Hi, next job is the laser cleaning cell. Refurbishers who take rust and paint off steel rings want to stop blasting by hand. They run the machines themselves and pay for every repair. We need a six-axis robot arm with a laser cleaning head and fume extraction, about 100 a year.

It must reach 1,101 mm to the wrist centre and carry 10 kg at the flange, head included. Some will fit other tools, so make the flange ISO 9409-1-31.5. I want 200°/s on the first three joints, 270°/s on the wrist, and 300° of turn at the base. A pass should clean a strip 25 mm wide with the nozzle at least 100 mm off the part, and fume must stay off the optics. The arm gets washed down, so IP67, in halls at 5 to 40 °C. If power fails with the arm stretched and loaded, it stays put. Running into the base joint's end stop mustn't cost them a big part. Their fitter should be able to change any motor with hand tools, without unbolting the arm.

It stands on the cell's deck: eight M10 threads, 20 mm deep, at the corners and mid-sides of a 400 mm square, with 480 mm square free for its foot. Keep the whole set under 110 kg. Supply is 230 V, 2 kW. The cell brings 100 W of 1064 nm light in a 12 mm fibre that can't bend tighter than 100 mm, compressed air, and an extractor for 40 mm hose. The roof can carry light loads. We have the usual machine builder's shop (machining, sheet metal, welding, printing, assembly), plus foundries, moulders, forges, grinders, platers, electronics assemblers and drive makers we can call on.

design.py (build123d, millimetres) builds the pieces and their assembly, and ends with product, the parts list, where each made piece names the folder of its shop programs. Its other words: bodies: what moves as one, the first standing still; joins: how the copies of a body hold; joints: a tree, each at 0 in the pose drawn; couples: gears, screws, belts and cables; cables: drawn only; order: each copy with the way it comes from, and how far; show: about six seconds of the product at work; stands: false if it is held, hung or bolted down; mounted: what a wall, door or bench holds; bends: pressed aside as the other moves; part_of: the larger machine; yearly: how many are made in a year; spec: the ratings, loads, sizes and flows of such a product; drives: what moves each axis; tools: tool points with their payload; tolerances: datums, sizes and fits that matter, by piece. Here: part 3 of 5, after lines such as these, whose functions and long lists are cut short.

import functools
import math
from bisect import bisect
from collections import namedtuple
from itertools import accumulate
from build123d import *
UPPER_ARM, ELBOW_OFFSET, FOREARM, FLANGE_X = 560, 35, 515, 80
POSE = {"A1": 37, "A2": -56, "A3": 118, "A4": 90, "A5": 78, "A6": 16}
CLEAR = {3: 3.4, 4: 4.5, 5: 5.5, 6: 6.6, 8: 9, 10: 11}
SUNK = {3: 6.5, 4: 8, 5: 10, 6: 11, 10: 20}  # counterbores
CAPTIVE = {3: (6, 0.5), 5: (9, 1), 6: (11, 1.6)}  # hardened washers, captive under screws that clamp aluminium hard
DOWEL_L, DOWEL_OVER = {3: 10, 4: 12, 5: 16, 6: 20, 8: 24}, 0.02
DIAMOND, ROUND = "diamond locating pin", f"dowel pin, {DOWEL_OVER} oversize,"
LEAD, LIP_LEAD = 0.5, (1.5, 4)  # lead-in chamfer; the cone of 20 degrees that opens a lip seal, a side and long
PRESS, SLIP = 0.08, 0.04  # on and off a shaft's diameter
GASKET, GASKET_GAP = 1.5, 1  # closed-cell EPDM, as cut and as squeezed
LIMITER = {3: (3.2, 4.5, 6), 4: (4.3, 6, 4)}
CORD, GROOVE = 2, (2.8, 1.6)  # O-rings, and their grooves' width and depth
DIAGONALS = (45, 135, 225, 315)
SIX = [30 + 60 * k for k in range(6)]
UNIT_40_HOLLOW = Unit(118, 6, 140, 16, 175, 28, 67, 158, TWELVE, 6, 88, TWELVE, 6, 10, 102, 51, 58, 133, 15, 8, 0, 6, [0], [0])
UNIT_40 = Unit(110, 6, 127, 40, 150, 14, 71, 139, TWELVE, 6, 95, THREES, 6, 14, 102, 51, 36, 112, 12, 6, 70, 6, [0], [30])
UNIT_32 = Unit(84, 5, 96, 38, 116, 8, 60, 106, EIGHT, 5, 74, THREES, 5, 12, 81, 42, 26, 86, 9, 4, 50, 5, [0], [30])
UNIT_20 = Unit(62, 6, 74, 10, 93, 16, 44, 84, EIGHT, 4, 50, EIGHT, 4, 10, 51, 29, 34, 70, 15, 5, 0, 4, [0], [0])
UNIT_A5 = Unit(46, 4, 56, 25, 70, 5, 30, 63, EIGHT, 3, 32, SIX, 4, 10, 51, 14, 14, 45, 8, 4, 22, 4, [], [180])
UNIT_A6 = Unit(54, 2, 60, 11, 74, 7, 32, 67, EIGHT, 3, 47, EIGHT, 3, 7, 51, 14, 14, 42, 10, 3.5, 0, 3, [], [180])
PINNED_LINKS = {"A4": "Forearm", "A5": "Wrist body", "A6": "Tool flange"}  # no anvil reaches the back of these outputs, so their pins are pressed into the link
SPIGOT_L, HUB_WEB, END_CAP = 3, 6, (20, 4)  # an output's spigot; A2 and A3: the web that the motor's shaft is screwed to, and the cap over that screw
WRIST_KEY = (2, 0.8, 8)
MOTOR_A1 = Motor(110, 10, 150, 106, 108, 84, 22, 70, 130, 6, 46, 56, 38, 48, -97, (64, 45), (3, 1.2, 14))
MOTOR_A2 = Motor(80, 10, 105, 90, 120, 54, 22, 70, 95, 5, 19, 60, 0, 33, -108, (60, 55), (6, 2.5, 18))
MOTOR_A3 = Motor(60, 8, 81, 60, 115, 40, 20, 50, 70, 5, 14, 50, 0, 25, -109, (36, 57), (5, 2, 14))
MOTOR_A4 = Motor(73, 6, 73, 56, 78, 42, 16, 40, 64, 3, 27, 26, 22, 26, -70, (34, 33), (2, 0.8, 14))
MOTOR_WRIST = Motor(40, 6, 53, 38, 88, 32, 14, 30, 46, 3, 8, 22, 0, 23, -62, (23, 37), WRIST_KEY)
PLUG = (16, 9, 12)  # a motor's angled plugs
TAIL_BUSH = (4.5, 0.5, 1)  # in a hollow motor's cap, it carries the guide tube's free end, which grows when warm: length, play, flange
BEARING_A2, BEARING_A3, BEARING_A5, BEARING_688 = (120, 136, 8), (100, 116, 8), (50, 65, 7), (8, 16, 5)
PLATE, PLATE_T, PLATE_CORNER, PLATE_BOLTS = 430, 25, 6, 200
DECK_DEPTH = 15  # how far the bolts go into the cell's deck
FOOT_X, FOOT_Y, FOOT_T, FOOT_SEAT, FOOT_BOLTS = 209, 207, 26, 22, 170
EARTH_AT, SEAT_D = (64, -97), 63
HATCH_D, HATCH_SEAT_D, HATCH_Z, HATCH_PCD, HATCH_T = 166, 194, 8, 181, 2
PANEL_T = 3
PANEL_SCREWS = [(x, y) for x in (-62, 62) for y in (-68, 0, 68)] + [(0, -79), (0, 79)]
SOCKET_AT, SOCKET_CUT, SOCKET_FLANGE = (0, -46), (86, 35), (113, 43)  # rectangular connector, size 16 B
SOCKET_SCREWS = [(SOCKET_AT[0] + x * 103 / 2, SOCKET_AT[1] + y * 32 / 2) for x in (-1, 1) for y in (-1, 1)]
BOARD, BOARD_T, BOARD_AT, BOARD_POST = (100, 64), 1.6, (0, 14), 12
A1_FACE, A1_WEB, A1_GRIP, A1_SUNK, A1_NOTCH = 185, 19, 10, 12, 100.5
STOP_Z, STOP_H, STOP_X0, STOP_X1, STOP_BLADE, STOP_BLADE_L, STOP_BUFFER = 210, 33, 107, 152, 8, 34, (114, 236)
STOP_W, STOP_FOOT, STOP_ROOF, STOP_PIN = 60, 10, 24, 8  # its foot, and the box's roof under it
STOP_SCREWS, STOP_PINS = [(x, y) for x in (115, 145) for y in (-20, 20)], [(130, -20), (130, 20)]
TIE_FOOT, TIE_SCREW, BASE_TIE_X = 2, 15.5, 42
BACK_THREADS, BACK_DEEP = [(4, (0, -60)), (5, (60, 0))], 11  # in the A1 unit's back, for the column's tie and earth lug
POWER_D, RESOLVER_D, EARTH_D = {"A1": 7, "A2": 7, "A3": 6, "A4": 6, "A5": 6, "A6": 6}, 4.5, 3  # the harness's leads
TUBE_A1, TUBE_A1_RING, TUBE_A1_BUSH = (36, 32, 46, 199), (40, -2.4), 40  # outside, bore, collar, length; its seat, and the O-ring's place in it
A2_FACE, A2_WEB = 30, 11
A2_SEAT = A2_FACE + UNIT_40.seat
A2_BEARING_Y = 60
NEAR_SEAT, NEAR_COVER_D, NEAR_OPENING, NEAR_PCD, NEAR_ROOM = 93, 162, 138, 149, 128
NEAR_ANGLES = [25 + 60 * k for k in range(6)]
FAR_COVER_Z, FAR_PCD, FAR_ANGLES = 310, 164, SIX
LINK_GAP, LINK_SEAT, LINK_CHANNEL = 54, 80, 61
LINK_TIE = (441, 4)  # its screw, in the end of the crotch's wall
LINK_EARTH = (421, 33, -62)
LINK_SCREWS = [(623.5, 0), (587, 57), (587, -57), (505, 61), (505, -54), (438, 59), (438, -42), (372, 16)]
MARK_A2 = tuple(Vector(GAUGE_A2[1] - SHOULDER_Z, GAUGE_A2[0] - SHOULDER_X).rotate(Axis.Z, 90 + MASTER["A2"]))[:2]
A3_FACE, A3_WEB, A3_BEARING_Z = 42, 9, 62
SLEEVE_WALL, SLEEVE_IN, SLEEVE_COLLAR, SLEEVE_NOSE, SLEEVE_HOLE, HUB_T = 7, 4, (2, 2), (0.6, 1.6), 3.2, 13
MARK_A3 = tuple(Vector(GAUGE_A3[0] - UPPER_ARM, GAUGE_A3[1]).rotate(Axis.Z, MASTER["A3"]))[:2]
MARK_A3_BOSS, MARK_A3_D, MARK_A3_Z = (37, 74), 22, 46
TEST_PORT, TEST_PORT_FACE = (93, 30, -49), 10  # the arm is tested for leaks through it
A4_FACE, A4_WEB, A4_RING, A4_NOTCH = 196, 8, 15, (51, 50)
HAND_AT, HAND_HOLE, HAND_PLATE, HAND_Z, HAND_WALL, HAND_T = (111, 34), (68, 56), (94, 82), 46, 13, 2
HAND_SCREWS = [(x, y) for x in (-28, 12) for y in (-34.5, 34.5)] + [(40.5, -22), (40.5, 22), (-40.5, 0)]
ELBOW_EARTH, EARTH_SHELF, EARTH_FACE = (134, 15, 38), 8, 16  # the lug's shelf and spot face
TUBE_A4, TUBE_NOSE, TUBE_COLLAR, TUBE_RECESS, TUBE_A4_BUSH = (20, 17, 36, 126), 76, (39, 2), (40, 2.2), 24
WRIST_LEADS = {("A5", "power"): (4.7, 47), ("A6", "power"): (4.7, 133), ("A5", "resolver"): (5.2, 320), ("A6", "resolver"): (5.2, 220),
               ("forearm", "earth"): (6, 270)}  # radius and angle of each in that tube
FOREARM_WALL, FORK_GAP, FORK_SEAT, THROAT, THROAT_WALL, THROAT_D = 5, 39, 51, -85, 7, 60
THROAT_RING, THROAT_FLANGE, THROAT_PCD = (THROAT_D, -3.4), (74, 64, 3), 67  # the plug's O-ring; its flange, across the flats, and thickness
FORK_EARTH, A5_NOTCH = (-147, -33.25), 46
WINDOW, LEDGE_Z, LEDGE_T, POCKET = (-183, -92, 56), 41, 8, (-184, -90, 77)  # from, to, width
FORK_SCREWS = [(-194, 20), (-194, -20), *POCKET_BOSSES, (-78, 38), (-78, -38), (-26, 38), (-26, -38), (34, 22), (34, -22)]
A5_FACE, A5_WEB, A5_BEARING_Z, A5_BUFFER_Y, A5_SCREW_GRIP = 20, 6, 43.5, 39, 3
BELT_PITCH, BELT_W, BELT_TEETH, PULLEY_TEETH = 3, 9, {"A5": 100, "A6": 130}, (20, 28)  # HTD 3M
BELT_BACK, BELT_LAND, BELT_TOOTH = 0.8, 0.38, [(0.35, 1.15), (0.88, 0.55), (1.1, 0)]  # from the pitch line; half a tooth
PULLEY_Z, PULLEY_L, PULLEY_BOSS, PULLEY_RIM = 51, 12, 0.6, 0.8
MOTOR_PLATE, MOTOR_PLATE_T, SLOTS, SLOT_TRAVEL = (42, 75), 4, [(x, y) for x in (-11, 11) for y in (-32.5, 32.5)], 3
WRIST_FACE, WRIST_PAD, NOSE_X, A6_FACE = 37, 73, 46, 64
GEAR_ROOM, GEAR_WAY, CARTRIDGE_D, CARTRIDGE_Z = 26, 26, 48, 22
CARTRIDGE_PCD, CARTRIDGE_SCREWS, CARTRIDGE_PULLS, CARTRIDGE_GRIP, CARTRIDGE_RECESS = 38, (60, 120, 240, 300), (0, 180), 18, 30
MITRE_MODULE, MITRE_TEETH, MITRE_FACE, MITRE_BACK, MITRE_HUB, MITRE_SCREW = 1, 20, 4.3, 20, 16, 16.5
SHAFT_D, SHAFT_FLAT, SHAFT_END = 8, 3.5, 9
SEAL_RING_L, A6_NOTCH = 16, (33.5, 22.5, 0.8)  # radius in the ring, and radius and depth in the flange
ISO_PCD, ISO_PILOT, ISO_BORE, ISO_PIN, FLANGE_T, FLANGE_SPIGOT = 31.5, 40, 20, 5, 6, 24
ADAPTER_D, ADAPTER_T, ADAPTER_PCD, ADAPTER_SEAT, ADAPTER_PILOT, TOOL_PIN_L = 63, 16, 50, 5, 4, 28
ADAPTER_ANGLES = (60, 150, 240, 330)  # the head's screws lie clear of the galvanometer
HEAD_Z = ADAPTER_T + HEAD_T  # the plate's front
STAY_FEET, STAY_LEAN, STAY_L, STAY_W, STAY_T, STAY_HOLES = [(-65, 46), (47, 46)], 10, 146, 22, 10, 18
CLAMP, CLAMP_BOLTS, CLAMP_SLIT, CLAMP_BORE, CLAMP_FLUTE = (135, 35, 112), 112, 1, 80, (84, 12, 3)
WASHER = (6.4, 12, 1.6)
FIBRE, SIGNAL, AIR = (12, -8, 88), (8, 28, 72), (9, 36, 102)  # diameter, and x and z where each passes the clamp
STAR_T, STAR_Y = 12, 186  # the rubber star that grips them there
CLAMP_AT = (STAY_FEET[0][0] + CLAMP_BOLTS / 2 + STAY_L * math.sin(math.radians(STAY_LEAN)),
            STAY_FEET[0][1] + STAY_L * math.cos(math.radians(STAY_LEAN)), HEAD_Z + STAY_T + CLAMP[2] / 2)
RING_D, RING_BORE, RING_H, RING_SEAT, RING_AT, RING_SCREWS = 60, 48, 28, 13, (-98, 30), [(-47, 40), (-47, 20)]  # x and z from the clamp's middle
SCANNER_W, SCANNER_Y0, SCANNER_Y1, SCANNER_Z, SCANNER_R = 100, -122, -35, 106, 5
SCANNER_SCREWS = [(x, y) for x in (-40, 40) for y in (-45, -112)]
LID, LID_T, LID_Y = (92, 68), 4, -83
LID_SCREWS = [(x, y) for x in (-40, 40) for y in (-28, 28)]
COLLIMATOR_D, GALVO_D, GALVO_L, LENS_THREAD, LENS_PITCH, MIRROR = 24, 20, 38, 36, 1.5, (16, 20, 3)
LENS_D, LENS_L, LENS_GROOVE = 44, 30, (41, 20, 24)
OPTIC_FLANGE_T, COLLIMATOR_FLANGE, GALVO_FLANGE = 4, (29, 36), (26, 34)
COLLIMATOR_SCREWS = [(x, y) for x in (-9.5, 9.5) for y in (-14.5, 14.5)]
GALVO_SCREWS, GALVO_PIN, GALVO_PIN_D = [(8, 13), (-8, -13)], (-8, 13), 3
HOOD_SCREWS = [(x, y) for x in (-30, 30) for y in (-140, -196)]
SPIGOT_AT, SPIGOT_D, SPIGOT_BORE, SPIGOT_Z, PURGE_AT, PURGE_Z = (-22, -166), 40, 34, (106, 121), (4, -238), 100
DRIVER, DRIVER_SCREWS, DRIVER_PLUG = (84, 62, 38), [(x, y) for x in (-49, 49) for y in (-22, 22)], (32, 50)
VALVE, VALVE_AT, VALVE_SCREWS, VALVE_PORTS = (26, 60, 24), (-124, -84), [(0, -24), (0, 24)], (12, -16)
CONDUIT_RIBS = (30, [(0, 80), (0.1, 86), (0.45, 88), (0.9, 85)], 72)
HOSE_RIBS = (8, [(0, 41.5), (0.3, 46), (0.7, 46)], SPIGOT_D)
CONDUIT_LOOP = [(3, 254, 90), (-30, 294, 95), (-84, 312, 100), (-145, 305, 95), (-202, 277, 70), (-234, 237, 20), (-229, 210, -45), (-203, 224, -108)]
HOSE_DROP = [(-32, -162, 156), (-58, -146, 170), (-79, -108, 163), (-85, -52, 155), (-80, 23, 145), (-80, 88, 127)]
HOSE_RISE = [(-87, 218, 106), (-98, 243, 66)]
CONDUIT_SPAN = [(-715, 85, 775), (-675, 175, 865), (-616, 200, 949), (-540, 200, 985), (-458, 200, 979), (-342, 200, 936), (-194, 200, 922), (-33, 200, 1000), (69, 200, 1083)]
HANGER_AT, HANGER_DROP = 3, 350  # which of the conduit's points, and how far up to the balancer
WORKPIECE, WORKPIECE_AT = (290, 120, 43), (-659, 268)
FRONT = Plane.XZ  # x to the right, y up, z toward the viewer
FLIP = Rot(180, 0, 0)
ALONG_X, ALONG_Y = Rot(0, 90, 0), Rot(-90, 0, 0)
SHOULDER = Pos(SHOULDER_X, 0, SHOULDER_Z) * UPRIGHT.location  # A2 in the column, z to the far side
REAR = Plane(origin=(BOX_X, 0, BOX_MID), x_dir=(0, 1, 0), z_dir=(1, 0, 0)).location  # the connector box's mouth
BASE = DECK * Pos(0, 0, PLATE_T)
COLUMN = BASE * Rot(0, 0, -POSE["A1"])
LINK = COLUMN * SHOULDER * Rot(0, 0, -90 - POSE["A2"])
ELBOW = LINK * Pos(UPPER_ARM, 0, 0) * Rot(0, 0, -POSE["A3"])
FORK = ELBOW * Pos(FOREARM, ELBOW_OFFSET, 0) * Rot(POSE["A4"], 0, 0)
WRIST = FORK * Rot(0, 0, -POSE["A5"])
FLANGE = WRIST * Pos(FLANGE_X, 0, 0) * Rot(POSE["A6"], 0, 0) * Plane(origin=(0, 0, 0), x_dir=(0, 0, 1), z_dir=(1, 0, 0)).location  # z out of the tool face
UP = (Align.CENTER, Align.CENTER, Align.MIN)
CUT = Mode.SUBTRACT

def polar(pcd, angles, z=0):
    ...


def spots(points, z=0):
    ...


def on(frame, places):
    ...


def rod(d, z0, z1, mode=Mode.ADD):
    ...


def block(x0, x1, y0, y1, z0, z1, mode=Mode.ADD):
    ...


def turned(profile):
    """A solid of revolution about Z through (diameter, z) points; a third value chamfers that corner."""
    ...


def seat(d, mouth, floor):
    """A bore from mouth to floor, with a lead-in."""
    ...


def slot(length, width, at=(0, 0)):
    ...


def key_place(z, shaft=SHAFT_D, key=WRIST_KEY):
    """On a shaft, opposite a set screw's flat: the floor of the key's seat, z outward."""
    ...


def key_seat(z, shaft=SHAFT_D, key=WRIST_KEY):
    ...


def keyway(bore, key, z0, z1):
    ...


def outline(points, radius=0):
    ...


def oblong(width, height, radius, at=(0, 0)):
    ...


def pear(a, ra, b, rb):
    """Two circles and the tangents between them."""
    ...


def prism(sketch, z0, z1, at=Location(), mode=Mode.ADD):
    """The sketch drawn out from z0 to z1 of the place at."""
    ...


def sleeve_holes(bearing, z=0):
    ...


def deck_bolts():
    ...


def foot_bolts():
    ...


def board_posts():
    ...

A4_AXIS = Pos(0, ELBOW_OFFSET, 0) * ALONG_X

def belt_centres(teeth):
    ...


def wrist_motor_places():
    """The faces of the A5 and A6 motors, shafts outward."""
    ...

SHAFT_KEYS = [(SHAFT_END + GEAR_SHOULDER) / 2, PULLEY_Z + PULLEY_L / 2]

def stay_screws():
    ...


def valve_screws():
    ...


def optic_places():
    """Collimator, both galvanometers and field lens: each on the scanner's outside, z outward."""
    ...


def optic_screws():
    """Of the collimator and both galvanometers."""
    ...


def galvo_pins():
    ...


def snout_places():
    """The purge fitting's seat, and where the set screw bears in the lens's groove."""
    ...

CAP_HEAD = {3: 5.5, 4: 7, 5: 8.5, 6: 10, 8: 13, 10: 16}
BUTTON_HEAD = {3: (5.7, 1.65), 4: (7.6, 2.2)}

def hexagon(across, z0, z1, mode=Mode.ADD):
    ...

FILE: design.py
@functools.cache
def make_screw(standard, m, length):
    """ISO 4762 cap screws, also with a captive washer to ISO 10644, ISO 7380 button and ISO 4026 set screws; a set screw's top is at z = 0."""
    shank = [(0, -length), (m, -length, m / 10), (m, 0)]
    if standard == "ISO4762":
        head, key = [(CAP_HEAD[m], 0), (CAP_HEAD[m], m, m / 10), (0, m)], 0.8 * m
    elif standard == "ISO10644":
        d, thick = CAPTIVE[m]
        shank = [(0, thick - length), (m, thick - length, m / 10), (m, 0)]
        head, key = [(d, 0), (d, thick), (CAP_HEAD[m], thick), (CAP_HEAD[m], thick + m, m / 10), (0, thick + m)], 0.8 * m
    elif standard == "ISO7380":
        d, high = BUTTON_HEAD[m]
        head, key = [(d, 0), (d, 0.15 * high), (0.8 * d, 0.65 * high), (0.45 * d, high), (0, high)], 0.6 * m
    else:
        head, key = [(0, 0)], 0.5 * m
    with BuildPart() as screw:
        add(turned(shank + head))
        hexagon(key, head[-1][1] - 0.6 * key, head[-1][1], CUT)
    return screw.part


def make_pin(d, length):
    with BuildPart() as pin:
        add(turned([(0, 0), (d, 0, d / 10), (d, length, d / 10), (0, length)]))
    return pin.part


def make_diamond_pin(d, length, sunk):
    """Its head is relieved along x, toward the round pin or pilot, and bears on two narrow lands."""
    shank, head = d + 0.03, d - SLIP
    with BuildPart() as pin:
        add(turned([(0, sunk), (head, sunk), (head, length, LEAD), (0, length)]))
        prism(outline([(0.4 * d, 0), (0, 0.7 * d), (-0.4 * d, 0), (0, -0.7 * d)]), sunk, length, mode=Mode.INTERSECT)
        add(turned([(0, 0), (shank, 0, LEAD), (shank, sunk - LEAD), (head, sunk), (0, sunk)]))
    return pin.part


def make_washer(bore, outside, thickness):
    with BuildPart() as washer:
        rod(outside, 0, thickness)
        rod(bore, 0, thickness, CUT)
    return washer.part


def make_stud(m, length):
    """Self-clinching, flush with the sheet's face at z = 0."""
    with BuildPart() as stud:
        add(turned([(0, 0), (m, 0), (m, length, 0.12 * m), (0, length)]))
    return stud.part


def make_lock_nut():
    with BuildPart() as nut:
        hexagon(7, 0, 3.2)
        add(turned([(0, 3.2), (6.6, 3.2), (6.6, 5, LEAD), (0, 5)]))
        rod(4, 0, 5, CUT)
    return nut.part


def make_o_ring(outside):
    with BuildPart() as ring:
        Torus((outside - CORD) / 2, CORD / 2)
    return ring.part


def make_key(sizes=WRIST_KEY):
    with BuildPart() as key:
        prism(slot(sizes[2], sizes[0]), 0, sizes[0])
    return key.part


def make_tail_bush(tube, outside):
    """Its flange lies under z = 0."""
    length, play, thick = TAIL_BUSH
    with BuildPart() as bush:
        add(turned([(tube + play, -thick), (outside + 4, -thick), (outside + 4, 0), (outside, 0), (outside, length, 0.3), (tube + play, length, LEAD)]))
    return bush.part


def make_end_cap():
    """Its outer face is at z = 0."""
    d, thick = END_CAP
    with BuildPart() as cap:
        add(turned([(0, -1.5), (d - 3, -1.5), (d - 3, -thick), (d, -thick, LEAD), (d, 0), (0, 0)]))
    return cap.part


def lead_d(lead):
    owner, kind = lead
    return POWER_D[owner] if kind == "power" else RESOLVER_D if kind == "resolver" else EARTH_D


def make_cable_bush():
    """Grips the wrist's five leads in the forearm's end of the guide tube."""
    with BuildPart() as bush:
        add(turned([(0, -10), (TUBE_A4[1] + 0.6, -10, LEAD), (TUBE_A4[1] + 0.6, 0), (0, 0)]))
        for lead, (r, angle) in WRIST_LEADS.items():
            with Locations(polar(2 * r, [angle])):
                rod(lead_d(lead), -10, 0, CUT)
    return bush.part


def make_motor_strap():
    """Round the A3 motor and the leads that lie on it, toward x."""
    r, reach = MOTOR_A3.body / 2, POWER_D["A4"] + 1
    with BuildPart() as strap:
        prism(pear((0, 0), r + 1.2, (reach, 0), r + 1.7), 0, 4.8)
        prism(pear((0, 0), r, (reach, 0), r + 0.5), 0, 4.8, mode=CUT)
    return strap.part


def make_cable_tie(loop, rise):
    """On a screwed foot at z = 0; the harness runs along y."""
    corner = min(5, 0.45 * loop[1])
    with BuildPart() as tie:
        with BuildSketch():
            SlotCenterPoint((0, -TIE_SCREW / 2), (0, 0), 10)
            with Locations((0, -TIE_SCREW)):
                Circle(CLEAR[4] / 2, mode=CUT)
        extrude(amount=TIE_FOOT)
        rod(8, TIE_FOOT, rise - loop[1] / 2 - 0.5)
        with BuildSketch(FRONT), Locations((0, rise)):
            RectangleRounded(loop[0] + 2.4, loop[1] + 2.4, corner + 1.2)
            RectangleRounded(*loop, corner, mode=CUT)
        extrude(amount=2.4, both=True)
    return tie.part


def make_standoff():
    with BuildPart() as post:
        hexagon(5.5, 0, BOARD_POST)
        rod(3, 0, BOARD_POST, CUT)
    return post.part


def make_buffer(d, height, stud, length):
    with BuildPart() as buffer:
        add(turned([(0, -length), (stud, -length), (stud, 0), (d, 0), (d, height, 1.5), (0, height)]))
    return buffer.part


def make_gauge_cap():
    """Shuts the thread that takes the mastering gauge."""
    with BuildPart() as cap:
        add(turned([(0, -8), (6, -8, LEAD), (6, 0), (13, 0), (13, 5, 1), (0, 5)]))
        hexagon(5, 2, 5, CUT)
    return cap.part


# ================================================================ bought: drives
def rotor_profile(motor, gap=0.0):
    """Shaft, magnet drum, brake disc and resolver rotor; with gap, the room for them."""
    front, brake, end = -motor.flange_t - 8, motor.cap_len + 10 - motor.length, 5 - motor.length
    steps = [(motor.magnets[0], front, front - motor.magnets[1]), (0.7 * motor.body, brake, brake - 3), (motor.shaft + 8, end + 9, end + 3)]
    d = motor.shaft + gap
    points = [(d, motor.shaft_len, 0.8)]
    for wide, top, bottom in steps:
        points += [(d, top + gap), (wide + 8 * gap, top + gap), (wide + 8 * gap, bottom - gap), (d, bottom - gap)]
    return points + [(d, end - gap), (0, end - gap), (0, motor.shaft_len)]


def motor_holes(motor, z=0):
    return polar(motor.pcd, DIAGONALS, z)

def make_motor_case(motor):
    back, front = motor.cap_len - motor.length, -motor.flange_t if motor.body > motor.frame else -1
    with BuildPart() as case:
        block(-motor.frame / 2, motor.frame / 2, -motor.frame / 2, motor.frame / 2, -motor.flange_t, 0)
        rod(motor.corner, -motor.flange_t, 0, Mode.INTERSECT)
        add(turned([(0, 2.5), (motor.pilot - SLIP, 2.5, LEAD), (motor.pilot - SLIP, front), (motor.body, front), (motor.body, back, 1.5), (motor.cap, back),
                    (motor.cap, -motor.length, 1.5), (0, -motor.length)]))
        reach = motor.plug_r + PLUG[1] / 2
        block(-PLUG[0] / 2, PLUG[0] / 2, -reach, reach, motor.plug_z - PLUG[2] / 2, motor.plug_z + PLUG[2] / 2)  # power and resolver plugs
        add(turned(rotor_profile(motor, 0.1)), mode=CUT)
        if motor.bore:
            rod(TUBE_A1_BUSH if motor is MOTOR_A1 else TUBE_A4_BUSH, -motor.length, 0, CUT)
        with Locations(motor_holes(motor)):
            rod(motor.m if motor is MOTOR_WRIST else CLEAR[motor.m], -motor.flange_t, 0, CUT)
            if motor.body > motor.frame:  # flutes for the screws and their driver
                rod(SUNK[motor.m], back, front, CUT)
    return case.part


def motor_key(motor):
    """Where it lies on the shaft, the shaft's diameter, and its sizes."""
    return motor.shaft_len - motor.key[2] / 2 - 2, motor.shaft, motor.key


def make_motor_rotor(motor):
    with BuildPart() as rotor:
        add(turned(rotor_profile(motor)))
        if motor is MOTOR_WRIST:
            block(SHAFT_FLAT, motor.shaft, -motor.shaft, motor.shaft, 8, motor.shaft_len, CUT)
        else:
            rod(motor.bore or motor.m, -motor.length if motor.bore else motor.shaft_len - 2 * motor.m - 2, motor.shaft_len, CUT)  # the bore, or the end screw's thread
        key_seat(*motor_key(motor))
    return rotor.part


def race(unit, gap=0.0):
    """The output ring's outside, with the crossed rollers as a ridge, on to the flexspline's cup."""
    half, d = unit.roller / math.sqrt(2), unit.race + gap
    front = unit.race_z - half - LEAD + math.copysign(gap / 2, unit.out - unit.race)
    back = unit.race_z + half + LEAD + math.copysign(gap / 2, unit.race - unit.cup)
    return [(unit.out + gap, front), (d, front), (d, unit.race_z - half), (d + 2 * half, unit.race_z), (d, unit.race_z + half), (d, back), (unit.cup + gap, back)]


def unit_back(unit):
    """Where the back wall of the housing begins."""
    return unit.length - (4 if unit.length > 50 else 3)


def cup_ends(unit):
    """The flexspline's floor and rim."""
    return unit_back(unit) - 1 - unit.cup_l, unit_back(unit) - 1


def make_unit_housing(unit, back_bore=0, threads=()):
    """The lip seal of A1 runs on the flange, and those of A2, A3 and A5 on the body."""
    d, top, (rise, run) = unit.body - SLIP, unit.seat + unit.flange_t, LIP_LEAD
    nose = [(d - 2 * rise, unit.proud), (d, unit.proud + run)] if unit in (UNIT_40, UNIT_A5) else [(d, unit.proud, LEAD)]
    rim = [(unit.flange - 2 * rise, unit.seat), (unit.flange, unit.seat + run)] if unit is UNIT_40_HOLLOW else [(unit.flange, unit.seat)]
    rear = [(d, top), (d, unit.length, 5 if unit in (UNIT_40, UNIT_32) else LEAD)] if top < unit.length else []
    with BuildPart() as housing:
        add(turned([(unit.out + 0.1, unit.proud), *nose, (d, unit.seat), *rim, (unit.flange, top), *rear, (back_bore, unit.length),
                    (back_bore, unit_back(unit)), (unit.cup + 0.1, unit_back(unit)), *race(unit, 0.1)[::-1]]))
        with Locations(polar(unit.pcd, unit.screws)):
            rod(CLEAR[unit.m], unit.seat, top, CUT)
            if unit is UNIT_A5:
                rod(SUNK[unit.m] - 0.7, unit.seat + A5_SCREW_GRIP, top, CUT)
        for place in polar(unit.pcd, unit.pins):
            with Locations(place):
                rod(unit.pin, unit.seat, top, CUT)
        if unit is UNIT_20:  # carries its motor
            with Locations(motor_holes(MOTOR_A4, unit.length)):
                rod(MOTOR_A4.m, -8, 0, CUT)
        for m, at in threads:  # in its back
            with Locations(at):
                rod(m, unit.length - BACK_DEEP, unit.length, CUT)
    return housing.part


def make_unit_output(unit):
    (floor, end), bore, d = cup_ends(unit), unit.hub + 0.2, unit.spigot - SLIP / 2
    nose = [(bore, -SPIGOT_L), (d, -SPIGOT_L, LEAD), (d, 0)] if unit.spigot else [(bore, 0)]
    with BuildPart() as output:
        add(turned([*nose, (unit.out - SLIP, 0, LEAD), (unit.out - SLIP, unit.proud), *race(unit), (unit.cup, end), (unit.cup - 2, end), (unit.cup - 2, floor), (bore, floor)]))
        with Locations(polar(unit.out_pcd, unit.out_angles)):
            rod(unit.out_m, 0, unit.out_depth, CUT)
        with Locations(polar(unit.out_pcd, unit.out_pins)):
            rod(unit.pin, 0, DOWEL_L[unit.pin] / 2 + any(unit is UNITS[axis] for axis in PINNED_LINKS), CUT)  # 1 deeper where the pin's head slides in
        if unit is UNIT_A6:
            rod(FLANGE_SPIGOT, 0, 2.5, CUT)
    return output.part


def wave_plug(unit, own_bearings):
    """Hub and cam."""
    floor, end = cup_ends(unit)
    rod(unit.hub, 0.2 * unit.length, end)
    rod(unit.cup - 2.1, end - unit.cup_l / 3, end)
    if own_bearings:
        rod(unit.hub + 10, floor + 0.1, unit_back(unit) - 0.1)


def make_wave_generator(unit, motor, web):
    """A2 and A3: keyed to the motor's shaft, and drawn onto its end by a screw."""
    z0, tip = 0.2 * unit.length, motor.shaft_len - web
    with BuildPart() as wave:
        wave_plug(unit, False)
        seat(motor.shaft + SLIP / 2, z0, tip)
        keyway(motor.shaft, motor.key, z0, tip)
        rod(CLEAR[motor.m], tip, tip + HUB_WEB, CUT)
        rod(SUNK[motor.m] + 2, tip + HUB_WEB, unit.length, CUT)
    return wave.part


def make_hollow_wave_generator(unit, motor):
    """A1 and A4: sealed at both ends, so its bore is dry; the motor's keyed shaft slides in."""
    with BuildPart() as wave:
        wave_plug(unit, True)
        for mouth in (min(0.2 * unit.length, cup_ends(unit)[0] + 0.1), unit_back(unit) - 0.1):
            seat(motor.shaft + SLIP / 2, mouth, unit.length / 2)
        keyway(motor.shaft, motor.key, 0, unit.length)
    return wave.part


def make_input_shaft(unit, shoulder, end):
    """A5 and A6: the wave generator, with a shaft for pulley or gear, whose shoulder stands proud of the housing."""
    with BuildPart() as wave:
        wave_plug(unit, True)
        add(turned([(0, unit_back(unit) - 1), (SHAFT_D + 2, unit_back(unit) - 1), (SHAFT_D + 2, shoulder), (SHAFT_D, shoulder), (SHAFT_D, end, LEAD), (0, end)]))
        block(SHAFT_FLAT, SHAFT_D, -SHAFT_D, SHAFT_D, shoulder + 1, end, CUT)
        key_seat((shoulder + end) / 2)
    return wave.part


def make_bearing_ring(sizes, outer):
    bore, outside, width = sizes
    middle = bore + 0.35 * (outside - bore)
    with BuildPart() as ring:
        d0, d1 = (middle + 0.2, outside) if outer else (bore, middle)
        corner = 0.6 if d0 == bore > 20 else 0.3
        add(turned([(d0, 0, corner), (d1, 0, 0.3), (d1, width, 0.3), (d0, width, corner)]))
    return ring.part


def make_lip_seal(bore, outside, width):
    """Its back is at z = width, toward the air."""
    ring = outside - 0.4 * (outside - bore)
    with BuildPart() as seal:
        add(turned([(ring, 0), (outside, 0, 0.3), (outside, width), (bore + 1, width), (bore - 0.3, 0.5 * width), (bore + 1, 0.4 * width), (bore + 2, 0.75 * width), (ring, 0.75 * width)]))
    return seal.part


def pitch_radius(teeth):
    return teeth * BELT_PITCH / (2 * math.pi)


@functools.cache
def make_pulley(teeth, flanged):
    """The key drives it; the set screw, through a groove along x, only keeps it on the shaft. The driven one has no flanges, so that the belt slides on."""
    tip, z0, z1 = pitch_radius(teeth) - BELT_LAND, PULLEY_BOSS + PULLEY_RIM * flanged, PULLEY_L - PULLEY_RIM * flanged
    groove = [(u + 0.08, depth + 0.1 * (depth > 0)) for u, depth in BELT_TOOTH]
    half = [(-u, depth) for u, depth in groove[::-1]] + groove
    turns = [((k * BELT_PITCH + u) / pitch_radius(teeth), tip - depth) for k in range(teeth) for u, depth in half]
    with BuildPart() as pulley:
        prism(outline([(r * math.cos(t), r * math.sin(t)) for t, r in turns]), z0, z1)
        rod(SHAFT_D + 3, 0, PULLEY_BOSS)
        if flanged:
            rod(2 * tip + 4, PULLEY_BOSS, z0)
            rod(2 * tip + 4, z1, PULLEY_L)
        rod(SHAFT_D, 0, PULLEY_L, CUT)
        keyway(SHAFT_D, WRIST_KEY, 0, PULLEY_L)
        with Locations(Pos(0, 0, (z0 + z1) / 2) * ALONG_X):
            rod(3, 0, tip + 1, CUT)
    return pulley.part


def on_belt(teeth, s, out=0):
    """The point s along the pitch line, clockwise from the top of the motor's pulley; the driven pulley lies at +x."""
    small, large = (pitch_radius(n) for n in PULLEY_TEETH)
    far = belt_centres(teeth)
    lean = math.asin((large - small) / far)
    run, wrap = far * math.cos(lean), large * (math.pi + 2 * lean)
    if s < run:
        x, r, turn, on = 0, small, lean, s
    elif s < run + wrap:
        x, r, turn, on = far, large, lean - (s - run) / large, 0
    elif s < 2 * run + wrap:
        x, r, turn, on = far, large, math.pi - lean, s - run - wrap
    else:
        x, r, turn, on = 0, small, math.pi - lean - (s - 2 * run - wrap) / small, 0
    return x - (r + out) * math.sin(turn) + on * math.cos(turn), (r + out) * math.cos(turn) + on * math.sin(turn)


def pulley_turns(teeth):
    """Turns of both pulleys that put a groove under a tooth."""
    far = belt_centres(teeth)
    (x0, y0), (x1, y1) = (on_belt(teeth, (k + 0.5) * BELT_PITCH) for k in (teeth - 2, int(far / BELT_PITCH) + 2))
    return math.degrees(math.atan2(y0, x0)), math.degrees(math.atan2(y1, x1 - far))


def make_belt(teeth):
    small, large = (pitch_radius(n) + BELT_BACK for n in PULLEY_TEETH)
    tooth = [(-u, depth) for u, depth in BELT_TOOTH[::-1]] + BELT_TOOTH
    inside = [(*on_belt(teeth, (k + 0.5) * BELT_PITCH + u, -BELT_LAND - depth), 0) for k in range(teeth) for u, depth in tooth]
    back = pear((belt_centres(teeth), 0), large, (0, 0), small).wire()
    with BuildPart() as belt:
        extrude(Face(back, [Wire.make_polygon(inside)]), amount=BELT_W, dir=(0, 0, 1))
    return belt.part


@functools.cache
def make_mitre_gear():
    """The pitch cone's apex is at the origin; a tooth points along x."""
    m, n, root2 = MITRE_MODULE, MITRE_TEETH, math.sqrt(2)
    cone, pressure = m * n / root2, math.radians(20)
    involute = lambda a: math.tan(a) - a
    flank = []
    for rise in (-1.25 * m, -0.7 * m, -0.3 * m, 0.1 * m, 0.55 * m, m):  # on the back cone, where the teeth are those of a spur gear
        thick = (math.pi * m / 2 - 0.08) / (2 * cone) + involute(pressure) - involute(math.acos(min(cone * math.cos(pressure) / (cone + rise), 1)))
        flank.append((thick * root2, (cone + rise) / (cone - rise)))
    side = [(-t, slope) for t, slope in flank] + flank[::-1]
    rims = [Wire.make_polygon([(z * slope * math.cos(2 * math.pi * k / n + t), z * slope * math.sin(2 * math.pi * k / n + t), z) for k in range(n) for t, slope in side]) for z in (5, 13)]
    at = lambda reach, rise: (root2 * (reach + rise), (reach - rise) / root2)
    toe = cone - MITRE_FACE
    with BuildPart() as gear:
        add(Solid.make_loft(rims, ruled=True))
        add(turned([(0, at(toe, -m)[1]), at(toe, -m), at(toe, 2 * m), at(cone, 2 * m), at(cone, -2.5 * m), (0, at(cone, -2.5 * m)[1])]), mode=Mode.INTERSECT)
        rod(MITRE_HUB, at(cone, -2 * m)[1], MITRE_BACK)
        rod(SHAFT_D, 0, MITRE_BACK, CUT)
        keyway(SHAFT_D, WRIST_KEY, 0, MITRE_BACK)
        with Locations(Pos(0, 0, MITRE_SCREW) * ALONG_X):
            rod(3, 0, MITRE_HUB, CUT)
    return gear.part


# ================================================================ bought: connectors
def make_motor_socket():
    wide, high = SOCKET_CUT
    with BuildPart() as socket:
        prism(oblong(*SOCKET_FLANGE, 4), 0, 4)
        prism(oblong(wide + 7, SOCKET_FLANGE[1], 4), 4, 28)
        prism(oblong(wide - 4, high - 1, 3), -14, 0)
        prism(oblong(wide - 6, high - 2, 2), 16, 28, mode=CUT)
        with Locations(Pos(*SOCKET_AT).inverse()), Locations(spots(SOCKET_SCREWS)):
            rod(CLEAR[4], 0, 4, CUT)
    return socket.part


def make_motor_plug():
    wide, high = SOCKET_CUT
    with BuildPart() as plug:
        prism(oblong(wide - 6, high - 2, 2), 16, 28)
        prism(oblong(wide + 7, SOCKET_FLANGE[1], 4), 28, 73)
        chamfer(plug.edges().group_by(Axis.Z)[-1], 3)
        rod(28, 73, 90)
    return plug.part


def make_vent():
    with BuildPart() as vent:
        add(turned([(0, -10), (12, -10, LEAD), (12, 0), (0, 0)]))
        hexagon(17, 0, 3)
        add(turned([(0, 3), (16, 3), (16, 7, 1.5), (0, 7)]))
    return vent.part


def make_data_socket():
    with BuildPart() as socket:
        add(turned([(0, -15), (16, -15), (16, 0), (20, 0), (20, 4), (12, 4), (12, -5), (0, -5)]))
    return socket.part


def make_panel_nut(thread_d, across):
    with BuildPart() as nut:
        hexagon(across, -3, 0)
        rod(thread_d, -3, 0, CUT)
    return nut.part


def make_data_plug():
    """Angled; its cable leaves along y."""
    with BuildPart() as plug:
        add(turned([(0, -4), (12, -4), (12, 5), (15, 5), (15, 34, 2), (0, 34)]))
        with Locations(Pos(0, 0, 26) * ALONG_Y):
            rod(13, 0, 26)
    return plug.part


def make_earth_lug():
    with BuildPart() as lug:
        rod(10, 0, 1)
        block(0, 11, -2.5, 2.5, 0, 1)
        rod(5.3, 0, 1, CUT)
        with Locations(Pos(0, 0, 3) * ALONG_X):
            rod(6, 9, 22)
    return lug.part


# ================================================================ bought: optics and air
def make_collimator():
    with BuildPart() as collimator:
        add(turned([(0, -19), (COLLIMATOR_D - SLIP, -19, LEAD), (COLLIMATOR_D - SLIP, 0), (COLLIMATOR_D + 4, 0), (COLLIMATOR_D + 4, 62, 1), (20, 62), (20, 70),
                    (COLLIMATOR_D, 70), (COLLIMATOR_D, 120, 2), (14, 120), (14, 135), (0, 135)]))
        prism(oblong(*COLLIMATOR_FLANGE, 3), 0, OPTIC_FLANGE_T)
        with Locations(spots(COLLIMATOR_SCREWS)):
            rod(CLEAR[3], 0, OPTIC_FLANGE_T, CUT)
    return collimator.part


def make_galvanometer():
    reach = 42  # from its shoulder to the middle of its mirror
    with BuildPart() as galvo:
        add(turned([(0, 8 - reach), (4, 8 - reach), (4, -24), (GALVO_D - SLIP, -24, LEAD), (GALVO_D - SLIP, 0), (GALVO_D + 4, 0), (GALVO_D + 4, GALVO_L - 24, 1), (0, GALVO_L - 24)]))
        with Locations(Rot(0, 0, 45)):  # the mirror's rest angle is set to the flange's pin hole
            block(-7, 7, -1.5, 0, -reach - 7, 9 - reach)
        prism(oblong(*GALVO_FLANGE, 3), 0, OPTIC_FLANGE_T)
        with Locations(spots(GALVO_SCREWS)):
            rod(CLEAR[3], 0, OPTIC_FLANGE_T, CUT)
        with Locations(GALVO_PIN):
            rod(GALVO_PIN_D + SLIP, 0, OPTIC_FLANGE_T, CUT)
    return galvo.part


def make_fold_mirror():
    with BuildPart() as glass:
        Box(*MIRROR, align=UP)
    return glass.part


def make_field_lens():
    groove, z0, z1 = LENS_GROOVE
    with BuildPart() as lens:
        add(turned([(0, -8), (LENS_THREAD, -8, LEAD), (LENS_THREAD, 0), (LENS_D, 0), (LENS_D, z0), (groove, z0), (groove, z1), (LENS_D, z1), (LENS_D, LENS_L, 1),
                    (34, LENS_L), (34, LENS_L - 1), (0, LENS_L - 1)]))
    return lens.part


def make_scanner_driver():
    wide, high, deep = DRIVER
    with BuildPart() as driver:
        prism(oblong(wide + 24, high, 3), 0, 3)
        prism(oblong(wide, high, 3), 3, deep)
        with Locations([(x, 0, deep) for x in range(-30, 31, 10)]):  # cooling ribs
            Box(5, high, 8, mode=CUT)
        with Locations(Pos(DRIVER_PLUG[0], high / 2, DRIVER_PLUG[1] - HEAD_Z) * ALONG_Y):
            rod(16, 0, 22)
            rod(12, 13, 22, CUT)
        with Locations(spots(DRIVER_SCREWS)):
            rod(CLEAR[4], 0, 3, CUT)
    return driver.part


def make_signal_plug():
    with BuildPart() as plug:
        add(turned([(0, -8), (12, -8), (12, 0), (19, 0), (19, 24, 1), (16, 24), (16, 55), (10, 72), (0, 72)]))
    return plug.part


def make_purge_valve():
    wide, high, deep = VALVE
    with BuildPart() as valve:
        prism(oblong(wide, high, 2), 0, deep)
        with Locations((-6, 0)):  # gauge
            add(turned([(0, deep), (12, deep), (12, deep + 4), (38, deep + 4, 2), (38, deep + 22, 1), (34, deep + 22), (34, deep + 20), (0, deep + 20)]))
        with Locations(Pos(0, 0, deep / 2) * ALONG_Y):  # coil above, push-in port below
            rod(20, high / 2, high / 2 + 26)
            rod(7, high / 2 + 26, high / 2 + 32)  # the lead's gland
            rod(11, -high / 2 - 12, -high / 2)
        with Locations([Pos(0, y, deep / 2) * ALONG_X for y in VALVE_PORTS]):  # inlet, and the outlet for the lens
            rod(11, wide / 2, wide / 2 + 12)
        with Locations(spots(VALVE_SCREWS)):
            rod(CLEAR[4], 0, deep, CUT)
    return valve.part


def make_purge_fitting(stem=0):
    """Push-in elbow, with its hexagon longer by stem; the tube leaves along -x."""
    with BuildPart() as fitting:
        rod(5, -4, 0)
        hexagon(9, 0, stem + 4)
        rod(10, stem + 4, stem + 16)
        with Locations(Pos(0, 0, stem + 11) * ALONG_X):
            rod(9, -18, 0)
            rod(6, -18, 0, CUT)
        rod(2.5, -4, stem + 11, CUT)
    return fitting.part


# ================================================================ bought: hoses and hanger
def hose_path(points, start):
    ends = [Vector(start), (Vector(points[-1]) - Vector(points[-2])).normalized()]
    return Edge.make_spline([Vector(p) for p in points], ends, scale=False)


def make_hose(path, ribs, cuff_d, cuff):
    """A corrugated hose that begins with a straight, smooth cuff."""
    pitch, rib, bore = ribs
    count, across, outside, inside = round(path.length / pitch), None, [], []
    for k in range(count + 1):
        for share, d in rib[:None if k < count else 1]:
            at, way = path.position_at((k + share) / count), path.tangent_at((k + share) / count)
            across = (across - way * across.dot(way)).normalized() if across else Plane(at, z_dir=way).x_dir
            plane = Plane(at, across, way)
            if not outside:
                outside, inside = [Edge.make_circle(cuff_d / 2, plane.offset(-cuff))], [Edge.make_circle(bore / 2, plane.offset(-cuff))]
                d = cuff_d
            outside.append(Edge.make_circle(d / 2, plane))
            if not share:
                inside.append(Edge.make_circle(bore / 2, plane))
    rings = outside + inside[::-1]
    with BuildPart() as hose:
        add(Solid(Shell([Face.make_surface_from_curves(a, b) for a, b in zip(rings, rings[1:] + rings[:1])])).fix(), clean=False)
    return hose.part


def conduit_loop():
    return hose_path([Vector(CLAMP_AT) + (0, CLAMP[1] / 2 + 2, 0), *CONDUIT_LOOP], (0, 1, 0))


def conduit_span():
    return hose_path(CONDUIT_SPAN[1:], (Vector(CONDUIT_SPAN[2]) - Vector(CONDUIT_SPAN[0])).normalized())


def hose_drop():
    ring = Vector(CLAMP_AT) + (RING_AT[0], -CLAMP[1] / 2, RING_AT[1])
    return hose_path([(*SPIGOT_AT, SPIGOT_Z[1] + 2), *HOSE_DROP, *[ring + (0, k * RING_H / 2, 0) for k in range(-3, 2)], *HOSE_RISE], (0, 0, 1))


def make_cable_star():
    """Slit to each way; the clamp squeezes it through the conduit's cuff."""
    with BuildPart() as star:
        with BuildSketch(FRONT):
            Circle(CONDUIT_RIBS[2] / 2 + 0.3)
            for d, x, z in (FIBRE, SIGNAL, AIR):
                with Locations((x - CLAMP_AT[0], z - CLAMP_AT[2])):
                    Circle(d / 2, mode=CUT)
        extrude(amount=STAR_T / 2, both=True)
    return star.part


def make_hose_clip():
    d = HOSE_RIBS[1][1][1]
    with BuildPart() as clip:
        rod(d + 1.6, 0, 9)
        block(d / 2, d / 2 + 9, -9, 9, 0, 9)
        rod(d, 0, 9, CUT)
    return clip.part


def make_hanger_ring():
    """Closed by its catch, it grips a rib. The conduit runs along z; the eye is above it, along y."""
    d = CONDUIT_RIBS[1][2][1]
    with BuildPart() as ring:
        add(turned([(d - 0.6, -12), (d + 16, -12, 3), (d + 16, 12, 3), (d - 0.6, 12)]))
        with Locations((0, d / 2 + 18)):
            Torus(10, 3)
        block(-8, 8, -d / 2 - 22, -d / 2 - 4, -9, 9)  # its catch
    return ring.part


def make_balancer():
    """Snap hook, rope, ball stop and case, upward from where the hook bears."""
    with BuildPart() as balancer:
        with BuildLine(Plane.XZ) as hook:
            RadiusArc((0, -3), (15, 12), -15)
            Line((15, 12), (15, 52))
            RadiusArc((15, 52), (0, 67), -15)
        with BuildSketch(Plane.YZ), Locations((0, -3)):
            Circle(3)
        sweep(path=hook.line)
        mirror(about=Plane.YZ)
        add(turned([(0, 66), (8, 66), (8, 100), (3, 100), (3, 185), (12, 185), (12, 215), (26, 220), (26, 255, 6), (3, 255), (3, HANGER_DROP - 50), (0, HANGER_DROP - 50)]))
        with Locations(Pos(0, 0, HANGER_DROP) * FRONT.location):
            add(turned([(0, -30), (120, -30, 12), (120, 30, 12), (0, 30)]))
    return balancer.part


def make_workpiece():
    d, bore, high = WORKPIECE
    with BuildPart() as ring:
        add(turned([(bore, 0), (d - 30, 0), (d, 14), (d, high - 12), (d - 30, high), (bore + 30, high), (bore, high - 12)]))
    return ring.part


# ================================================================ places
PANEL = BASE * REAR * Pos(0, 0, GASKET_GAP)
PANEL_FRONT = PANEL * Pos(0, 0, PANEL_T)
A2_AXIS, A3_AXIS = COLUMN * SHOULDER, LINK * Pos(UPPER_ARM, 0, 0)
TUBE, FORK_AXIS, NOSE = ELBOW * A4_AXIS, FORK * ALONG_X * Pos(0, 0, -FOREARM), WRIST * ALONG_X  # z along A4 from A3, and along A6
# the output face of each unit: as its housing stands, and as its output does
HOUSING_AT = {"A1": COLUMN * Pos(0, 0, A1_FACE), "A2": A2_AXIS * Pos(0, 0, A2_FACE), "A3": A3_AXIS * Pos(0, 0, A3_FACE),
              "A4": TUBE * Pos(0, 0, A4_FACE) * FLIP, "A5": FORK * Pos(0, 0, A5_FACE), "A6": NOSE * Pos(0, 0, A6_FACE) * FLIP}
OUTPUT_AT = {"A1": BASE * Pos(0, 0, A1_FACE), "A2": LINK * Pos(0, 0, A2_FACE), "A3": ELBOW * Pos(0, 0, A3_FACE),
             "A4": FORK_AXIS * Pos(0, 0, A4_FACE) * FLIP, "A5": WRIST * Pos(0, 0, A5_FACE), "A6": FLANGE * Pos(0, 0, A6_FACE - FLANGE_X) * FLIP}
MOTOR_AT = {"A1": OUTPUT_AT["A1"] * Pos(0, 0, -A1_WEB), "A2": OUTPUT_AT["A2"] * Pos(0, 0, -A2_WEB), "A3": OUTPUT_AT["A3"] * Pos(0, 0, -A3_WEB),
            "A4": TUBE * Pos(0, 0, A4_FACE - UNIT_20.length), "A5": FORK * wrist_motor_places()[0], "A6": FORK * wrist_motor_places()[1]}
UNITS = dict(zip(POSE, (UNIT_40_HOLLOW, UNIT_40, UNIT_32, UNIT_20, UNIT_A5, UNIT_A6)))
MOTORS = dict(zip(POSE, (MOTOR_A1, MOTOR_A2, MOTOR_A3, MOTOR_A4, MOTOR_WRIST, MOTOR_WRIST)))
# belt drives: the shafts are turned so that teeth lie in grooves
DRIVING = {axis: MOTOR_AT[axis] * Rot(0, 0, pulley_turns(teeth)[0]) for axis, teeth in BELT_TEETH.items()}
DRIVEN = {axis: FORK * side * Rot(0, 0, pulley_turns(BELT_TEETH[axis])[1]) for axis, side in (("A5", Location()), ("A6", FLIP))}
A6_INPUT = NOSE * Rot(0, 0, 180 / MITRE_TEETH + POSE["A5"] - pulley_turns(BELT_TEETH["A6"])[1])
PULLEY_AT = {axis: (DRIVING[axis] * Pos(0, 0, PULLEY_Z - LEDGE_Z), DRIVEN[axis] * Pos(0, 0, PULLEY_Z)) for axis in BELT_TEETH}
PULLEY_MIDDLE = (PULLEY_BOSS + PULLEY_L) / 2
KEY_AT = [*[DRIVING[axis] * key_place(*motor_key(MOTOR_WRIST)) for axis in BELT_TEETH], *[DRIVEN[axis] * key_place(SHAFT_KEYS[1]) for axis in BELT_TEETH],
          *[hub * key_place(SHAFT_KEYS[0]) for hub in (DRIVEN["A6"], A6_INPUT)]]
MOTOR_KEY_AT = {axis: MOTOR_AT[axis] * key_place(*motor_key(MOTORS[axis])) for axis in POSE if axis not in BELT_TEETH}
A1_BACK = HOUSING_AT["A1"] * Pos(0, 0, UNIT_40_HOLLOW.length)
LUG_AT = {"base": BASE * Pos(*EARTH_AT, FOOT_SEAT) * Rot(0, 0, -90), "column": A1_BACK * Pos(*BACK_THREADS[1][1]) * Rot(0, 0, 135),
          "upper arm": LINK * Pos(*LINK_EARTH) * FLIP * Rot(0, 0, 180), "elbow": ELBOW * Pos(*ELBOW_EARTH) * Rot(0, 0, 180),
          "forearm": FORK * Pos(*FORK_EARTH, LEDGE_Z) * Rot(0, 0, 160)}
HAND = ELBOW * Pos(*HAND_AT, HAND_Z)
THROAT_AT = FORK * Pos(THROAT, 0, 0) * ALONG_X
LENS_AT = FLANGE * optic_places()[3]
TIE_AT = {"Base": BASE * Pos(BASE_TIE_X, 0, HATCH_Z - GASKET_GAP) * Rot(0, 0, 90), "Column": A1_BACK * Pos(*BACK_THREADS[0][1]) * Pos(0, TIE_SCREW),
          "Upper arm": LINK * Pos(*LINK_TIE, -LINK_CHANNEL) * FLIP * Rot(0, 0, -90) * Pos(0, TIE_SCREW)}
LID_AT = FLANGE * Pos(0, LID_Y, SCANNER_Z)
SHIMS = on(BASE, polar(HATCH_PCD, SIX, HATCH_Z - GASKET_GAP)) + on(BASE * REAR, spots(PANEL_SCREWS)) + on(HAND, spots(HAND_SCREWS)) + on(LID_AT, spots(LID_SCREWS))
CLAMP_MIDDLE = FLANGE * Pos(*CLAMP_AT)
UNDER_CLAMP = CLAMP_MIDDLE * Pos(0, -CLAMP[1] / 2, 0) * FRONT.location


def hanger_places():
    """The ring on the conduit, and the hook in its eye."""
    way = conduit_span().tangent_at(Vector(CONDUIT_SPAN[HANGER_AT]))
    ring = Plane(CONDUIT_SPAN[HANGER_AT], Vector(0, 0, 1).cross(way), way).location
    return COLUMN * ring, COLUMN * Pos((ring * Pos(0, CONDUIT_RIBS[1][2][1] / 2 + 28, 0)).position - (0, 0, 3))


def housing_screws(axis, z, flip=Location()):
    return [HOUSING_AT[axis] * place * flip for place in polar(UNITS[axis].pcd, UNITS[axis].screws, z)]


def output_screws(axis, grip):
    return [OUTPUT_AT[axis] * place * FLIP for place in polar(UNITS[axis].out_pcd, UNITS[axis].out_angles, -grip)]


def motor_screws(axis):
    return [MOTOR_AT[axis] * place * FLIP for place in motor_holes(MOTORS[axis], -MOTORS[axis].flange_t)]


def cover_screws(link, screws, seat_z):
    """Both sides: far, then near."""
    return [link * place * side * Pos(0, 0, seat_z + LIMITER[3][2]) for side in (Location(), FLIP) for place in spots(screws)]


def sleeve_screws(link, bearing, bearing_z):
    """Button heads, which don't chafe the leads."""
    return on(link * FLIP, sleeve_holes(bearing, bearing_z + bearing[2] + SLEEVE_COLLAR[1]))


def set_screw(hub, z):
    return hub * Pos(0, 0, z) * ALONG_X * Pos(0, 0, SHAFT_FLAT + 4)


def end_screw(axis):
    return [MOTOR_AT[axis] * Pos(0, 0, MOTORS[axis].shaft_len + HUB_WEB)]


CAP, WASHERED, BUTTON, GRUB = "ISO4762", "ISO10644", "ISO7380", "ISO4026"
SCREWS = {  # standard, thread, length, places; cap screws are class 12.9, zinc flake coated. Thread lock also seals the threads that go through a wall.
    "Deck bolt": (CAP, 10, PLATE_T + DECK_DEPTH, on(BASE, spots(deck_bolts()))),
    "Foot bolt": (CAP, 10, 45, on(BASE, spots(foot_bolts(), FOOT_SEAT))),
    "Earth screw": (CAP, 5, 10, [place * Pos(0, 0, 1) for place in LUG_AT.values()]),
    "Tie screw, thread lock": (BUTTON, 4, 8, [TIE_AT[link] * Pos(0, -TIE_SCREW, TIE_FOOT) for link in ("Column", "Upper arm")]),
    "Bottom cover screw": (BUTTON, 4, 8, on(BASE * FLIP, polar(HATCH_PCD, SIX, HATCH_T + GASKET_GAP - HATCH_Z))),
    "Connector plate screw": (BUTTON, 4, 10, on(PANEL_FRONT, spots(PANEL_SCREWS))),
    "Socket screw, thread lock": (CAP, 4, 8, on(PANEL_FRONT, spots(SOCKET_SCREWS, 4))),
    "Board screw": (BUTTON, 3, 6, [PANEL * place * FLIP for place in spots(board_posts(), -BOARD_POST - BOARD_T)]),
    "Stop block screw": (CAP, 8, 25, on(BASE, spots(STOP_SCREWS, STOP_Z + STOP_FOOT))),
    "A1 housing screw": (CAP, 6, 40, housing_screws("A1", UNIT_40_HOLLOW.seat, FLIP)),
    "A1 output screw": (WASHERED, 6, 20, output_screws("A1", A1_GRIP)),
    "A1 motor screw": (CAP, 6, 20, motor_screws("A1")),
    "A2 housing screw": (CAP, 6, 25, housing_screws("A2", UNIT_40.seat + UNIT_40.flange_t)),
    "A2 output screw": (WASHERED, 6, 25, output_screws("A2", A2_WEB)),
    "A2 motor screw": (CAP, 5, 20, motor_screws("A2")),
    "A2 end screw, thread lock": (CAP, 5, 16, end_screw("A2")),
    "A2 sleeve screw, thread lock": (BUTTON, 3, 30, sleeve_screws(LINK, BEARING_A2, A2_BEARING_Y)),
    "Near cover screw, thread lock": (BUTTON, 4, 10, [A2_AXIS * place * FLIP for place in polar(NEAR_PCD, NEAR_ANGLES, -NEAR_SEAT - LIMITER[4][2])]),
    "Far cover screw, thread lock": (BUTTON, 4, 10, on(A2_AXIS, polar(FAR_PCD, FAR_ANGLES, A2_SEAT + LIMITER[4][2]))),
    "A2 zero mark": (BUTTON, 4, 6, [LINK * Pos(*MARK_A2, -48) * FLIP]),

    "A3 housing screw": (CAP, 5, 16, housing_screws("A3", UNIT_32.seat + UNIT_32.flange_t)),
    "A3 output screw": (WASHERED, 5, 20, output_screws("A3", A3_WEB)),
    "A3 motor screw": (CAP, 5, 16, motor_screws("A3")),
    "A3 end screw, thread lock": (CAP, 5, 16, end_screw("A3")),
    "A3 sleeve screw, thread lock": (BUTTON, 3, 30, sleeve_screws(ELBOW, BEARING_A3, A3_BEARING_Z)),
    "Elbow cover screw, thread lock": (WASHERED, 3, 12, cover_screws(LINK, LINK_SCREWS, LINK_SEAT)),
    "A3 zero mark": (BUTTON, 4, 6, [ELBOW * Pos(*MARK_A3, -MARK_A3_Z) * FLIP]),
    "Test port screw, thread lock": (BUTTON, 4, 6, [ELBOW * Pos(*TEST_PORT) * FLIP]),
    "A4 housing screw": (CAP, 4, 25, housing_screws("A4", UNIT_20.seat, FLIP)),
    "A4 output screw": (CAP, 4, 16, output_screws("A4", A4_WEB)),
    "A4 motor screw": (CAP, 3, 12, motor_screws("A4")),
    "Hand hole screw": (BUTTON, 4, 10, on(HAND, spots(HAND_SCREWS, GASKET_GAP + HAND_T))),
    "Throat screw, thread lock": (CAP, 3, 10, on(THROAT_AT, polar(THROAT_PCD, DIAGONALS, THROAT_FLANGE[2]))),
    "A5 housing screw, thread lock": (CAP, 3, 8, housing_screws("A5", UNIT_A5.seat + A5_SCREW_GRIP)),
    "A5 output screw": (CAP, 4, 12, output_screws("A5", A5_WEB)),
    "A5 motor screw, thread lock": (CAP, 3, 10, on(MOTOR_AT["A5"], motor_holes(MOTOR_WRIST, MOTOR_PLATE_T))),
    "A6 motor screw, thread lock": (CAP, 3, 10, on(MOTOR_AT["A6"], motor_holes(MOTOR_WRIST, MOTOR_PLATE_T))),
    "Belt tension screw, thread lock": (WASHERED, 3, 12, [MOTOR_AT[axis] * place for axis in BELT_TEETH for place in spots(SLOTS, MOTOR_PLATE_T)]),
    "Motor pulley screw, thread lock": (GRUB, 3, 4, [set_screw(PULLEY_AT[axis][0], PULLEY_MIDDLE) for axis in BELT_TEETH]),
    "Driven pulley screw, thread lock": (GRUB, 3, 4, [set_screw(PULLEY_AT[axis][1], PULLEY_MIDDLE) for axis in BELT_TEETH]),
    "Mitre gear screw, thread lock": (GRUB, 3, 4, [set_screw(hub, MITRE_SCREW) for hub in (DRIVEN["A6"], A6_INPUT)]),
    "Cartridge screw, thread lock": (CAP, 3, 25, on(WRIST * FLIP, polar(CARTRIDGE_PCD, CARTRIDGE_SCREWS, CARTRIDGE_Z + CARTRIDGE_GRIP))),
    "Belt cover screw, thread lock": (WASHERED, 3, 12, cover_screws(FORK, FORK_SCREWS, FORK_SEAT)),
    "A6 housing screw": (CAP, 3, 30, housing_screws("A6", UNIT_A6.seat - SEAL_RING_L, FLIP)),
    "A6 output screw": (CAP, 3, 12, output_screws("A6", FLANGE_T)),  # set in thread sealant, as their threads end behind the A6 seal
    "Adapter screw, thread lock": (CAP, 5, 12, on(FLANGE, polar(ISO_PCD, DIAGONALS, ADAPTER_SEAT))),
    "Head screw, thread lock": (CAP, 5, 12, on(FLANGE, polar(ADAPTER_PCD, ADAPTER_ANGLES, HEAD_Z - 5))),
    "Scanner screw, thread lock": (CAP, 5, 12, [FLANGE * place * FLIP for place in spots(SCANNER_SCREWS, ADAPTER_T + 5)]),
    "Hood screw, thread lock": (CAP, 4, 10, [FLANGE * place * FLIP for place in spots(HOOD_SCREWS, ADAPTER_T + 4)]),
    "Optic screw, thread lock": (CAP, 3, 10, [FLANGE * place * Pos(0, 0, OPTIC_FLANGE_T) for place in sum(optic_screws(), [])]),
    "Snout screw": (GRUB, 3, 6, [LENS_AT * snout_places()[1] * Pos(0, 0, 6)]),
    "Lid screw": (CAP, 4, 12, on(LID_AT, spots(LID_SCREWS, GASKET_GAP + LID_T))),
    "Driver screw, thread lock": (CAP, 4, 10, on(FLANGE, spots(DRIVER_SCREWS, HEAD_Z + 3))),
    "Valve screw": (CAP, 4, 30, on(FLANGE * Pos(0, 0, VALVE[2]), valve_screws())),
    "Stay screw, thread lock": (CAP, 5, 16, on(FLANGE * Pos(0, 0, STAY_T), stay_screws())),
    "Clamp bolt, thread lock": (CAP, 6, 120, [CLAMP_MIDDLE * Pos(x * CLAMP_BOLTS / 2, 0, CLAMP[2] / 2 - 1 + WASHER[2]) for x in (-1, 1)]),
    "Hose ring screw, thread lock": (CAP, 5, 25, on(UNDER_CLAMP, spots(RING_SCREWS, RING_SEAT))),
}


def screws(name):
    *sizes, places = SCREWS[name]
    return [place * make_screw(*sizes) for place in places]


COVERS = ("Near cover", "Far cover", "Elbow cover", "Belt cover")


def limiters(cover):
    """One under each of its screws."""
    _, m, _, places = SCREWS[f"{cover} screw, thread lock"]
    return [place * FLIP * make_washer(*LIMITER[m]) for place in places]


def unit_dowels(axis):
    """The middle of each, with z toward its head and x along the radius: in the output, then in the flange."""
    unit = UNITS[axis]
    face = Pos(0, 0, unit.seat + unit.flange_t) if axis in ("A1", "A4") else Pos(0, 0, unit.seat) * FLIP
    head = Location() if axis in PINNED_LINKS else FLIP
    return ([OUTPUT_AT[axis] * Rot(0, 0, angle) * Pos(unit.out_pcd / 2, 0) * head for angle in unit.out_pins]
            + [HOUSING_AT[axis] * Rot(0, 0, angle) * Pos(unit.pcd / 2, 0) * face for angle in unit.pins])


DOWELS = {**{f"{axis} dowel": (unit.pin, DIAMOND, unit_dowels(axis)) for axis, unit in UNITS.items()},  # diameter, kind, places
          "Stop dowel": (STOP_PIN, ROUND, on(BASE, spots(STOP_PINS, STOP_Z - 1))), "Galvanometer dowel": (GALVO_PIN_D, ROUND, on(FLANGE, galvo_pins()))}


def dowels(name):
    d, kind, places = DOWELS[name]
    length = DOWEL_L[d]
    pin = make_diamond_pin(d, length, length / 2) if kind == DIAMOND else make_pin(d + DOWEL_OVER, length)
    return [place * Pos(0, 0, -length / 2) * pin for place in places]


# ================================================================ cables
# Supply rails, all from the controller in its own cabinet (230 V, 2 kVA):
#   motors    325 V link, one servo driver each: A1 5.5 A (16 peak), A2 9.1 A (16), A3 4.5 A (8), A4 1.5 A (4.5), A5 and A6 0.9 A (2.7).
#             Motor cable -> motor socket (30 of its 40 poles, earth on its frame) -> one power lead a motor: three phases, earth and the brake pair.
#   brakes    24 V 2.5 A in all, from the controller's brake outputs, in the same power leads.
#   resolvers 24 V 0.3 A and RS-485 by the data cable -> data socket -> resolver board -> one screened lead of three twisted pairs a motor.
#             The board drives and reads each pair as a difference. The screens end on its plugs, and reach the earthed plate by the standoffs.
#   head      24 V 2 A (5 peak) and the scan signals by the green cable in the conduit -> scanner driver -> galvanometers and purge valve.
#   The cell's stop buttons and door switches cut the link, the brakes and the laser in two channels, in the controller.
#   earth     the base has its own lug, and column, upper arm, elbow housing and forearm each have a lug and a lead of 2.5 mm2 from the motor socket.
#   Fuses and motor protection are in the controller; the resolver board has a fuse of its own.
# A lead is a loose bundle of thin-walled ETFE cores in a screen and a braided sleeve, so its cores slide and bend where it is twisted:
# 4 x 1.5 + 2 x 0.5 mm2 to A1 and A2, 4 x 0.75 + 2 x 0.25 to the others, 6 x 0.14 to a resolver. Contacts are clicked into the plugs after threading.
# The harness is tied in base, column, upper arm and elbow, and gripped in the nose of the A4 guide tube: A1 twists 380 mm of it, and A4 480 mm.
# Between the ties at A3 it lies in a loop under the near cover, 200 long or more, of which the ends of the range take 180.
# A service loop in the connector box lets the plate come 130 out, with every lead plugged in.
def way(body_name, frame, *points):
    return [(body_name, (frame * Pos(*point)).position) for point in points]


def round_z(*stations):
    return [(r * math.cos(math.radians(a)), r * math.sin(math.radians(a)), z) for r, a, z in stations]


def cable(d, finish, points, bend=0):
    """Through the points, or round them as corners with that radius."""
    through = []
    for k, (body_name, here) in enumerate(points):
        before, after = here - points[max(k - 1, 0)][1], points[min(k + 1, len(points) - 1)][1] - here
        if bend and before.length and after.length:
            room = [leg.length * (0.9 if end else 0.5) for leg, end in ((before, k == 1), (after, k == len(points) - 2))]
            back = min(max(bend * math.tan(math.radians(before.get_angle(after)) / 2), 6), *room)
            through += [(body_name, here - before.normalized() * back, before), (body_name, here + after.normalized() * back, after)]
        else:
            through.append((body_name, here, before + after))
    through = [b for a, b in zip([None] + through, through) if not a or (a[1] - b[1]).length > 3 or b is through[-1]]
    return {"d": d, "finish": finish, "through": [[name, [round(v, 2) for v in at], [round(v, 4) for v in along.normalized()]] for name, at, along in through]}


def to_plug(body_name, axis, side, coming, run=24):
    motor = MOTORS[axis]
    return way(body_name, MOTOR_AT[axis], *[(coming * (PLUG[0] / 2 + x), side * motor.plug_r, motor.plug_z) for x in (run, 0)])
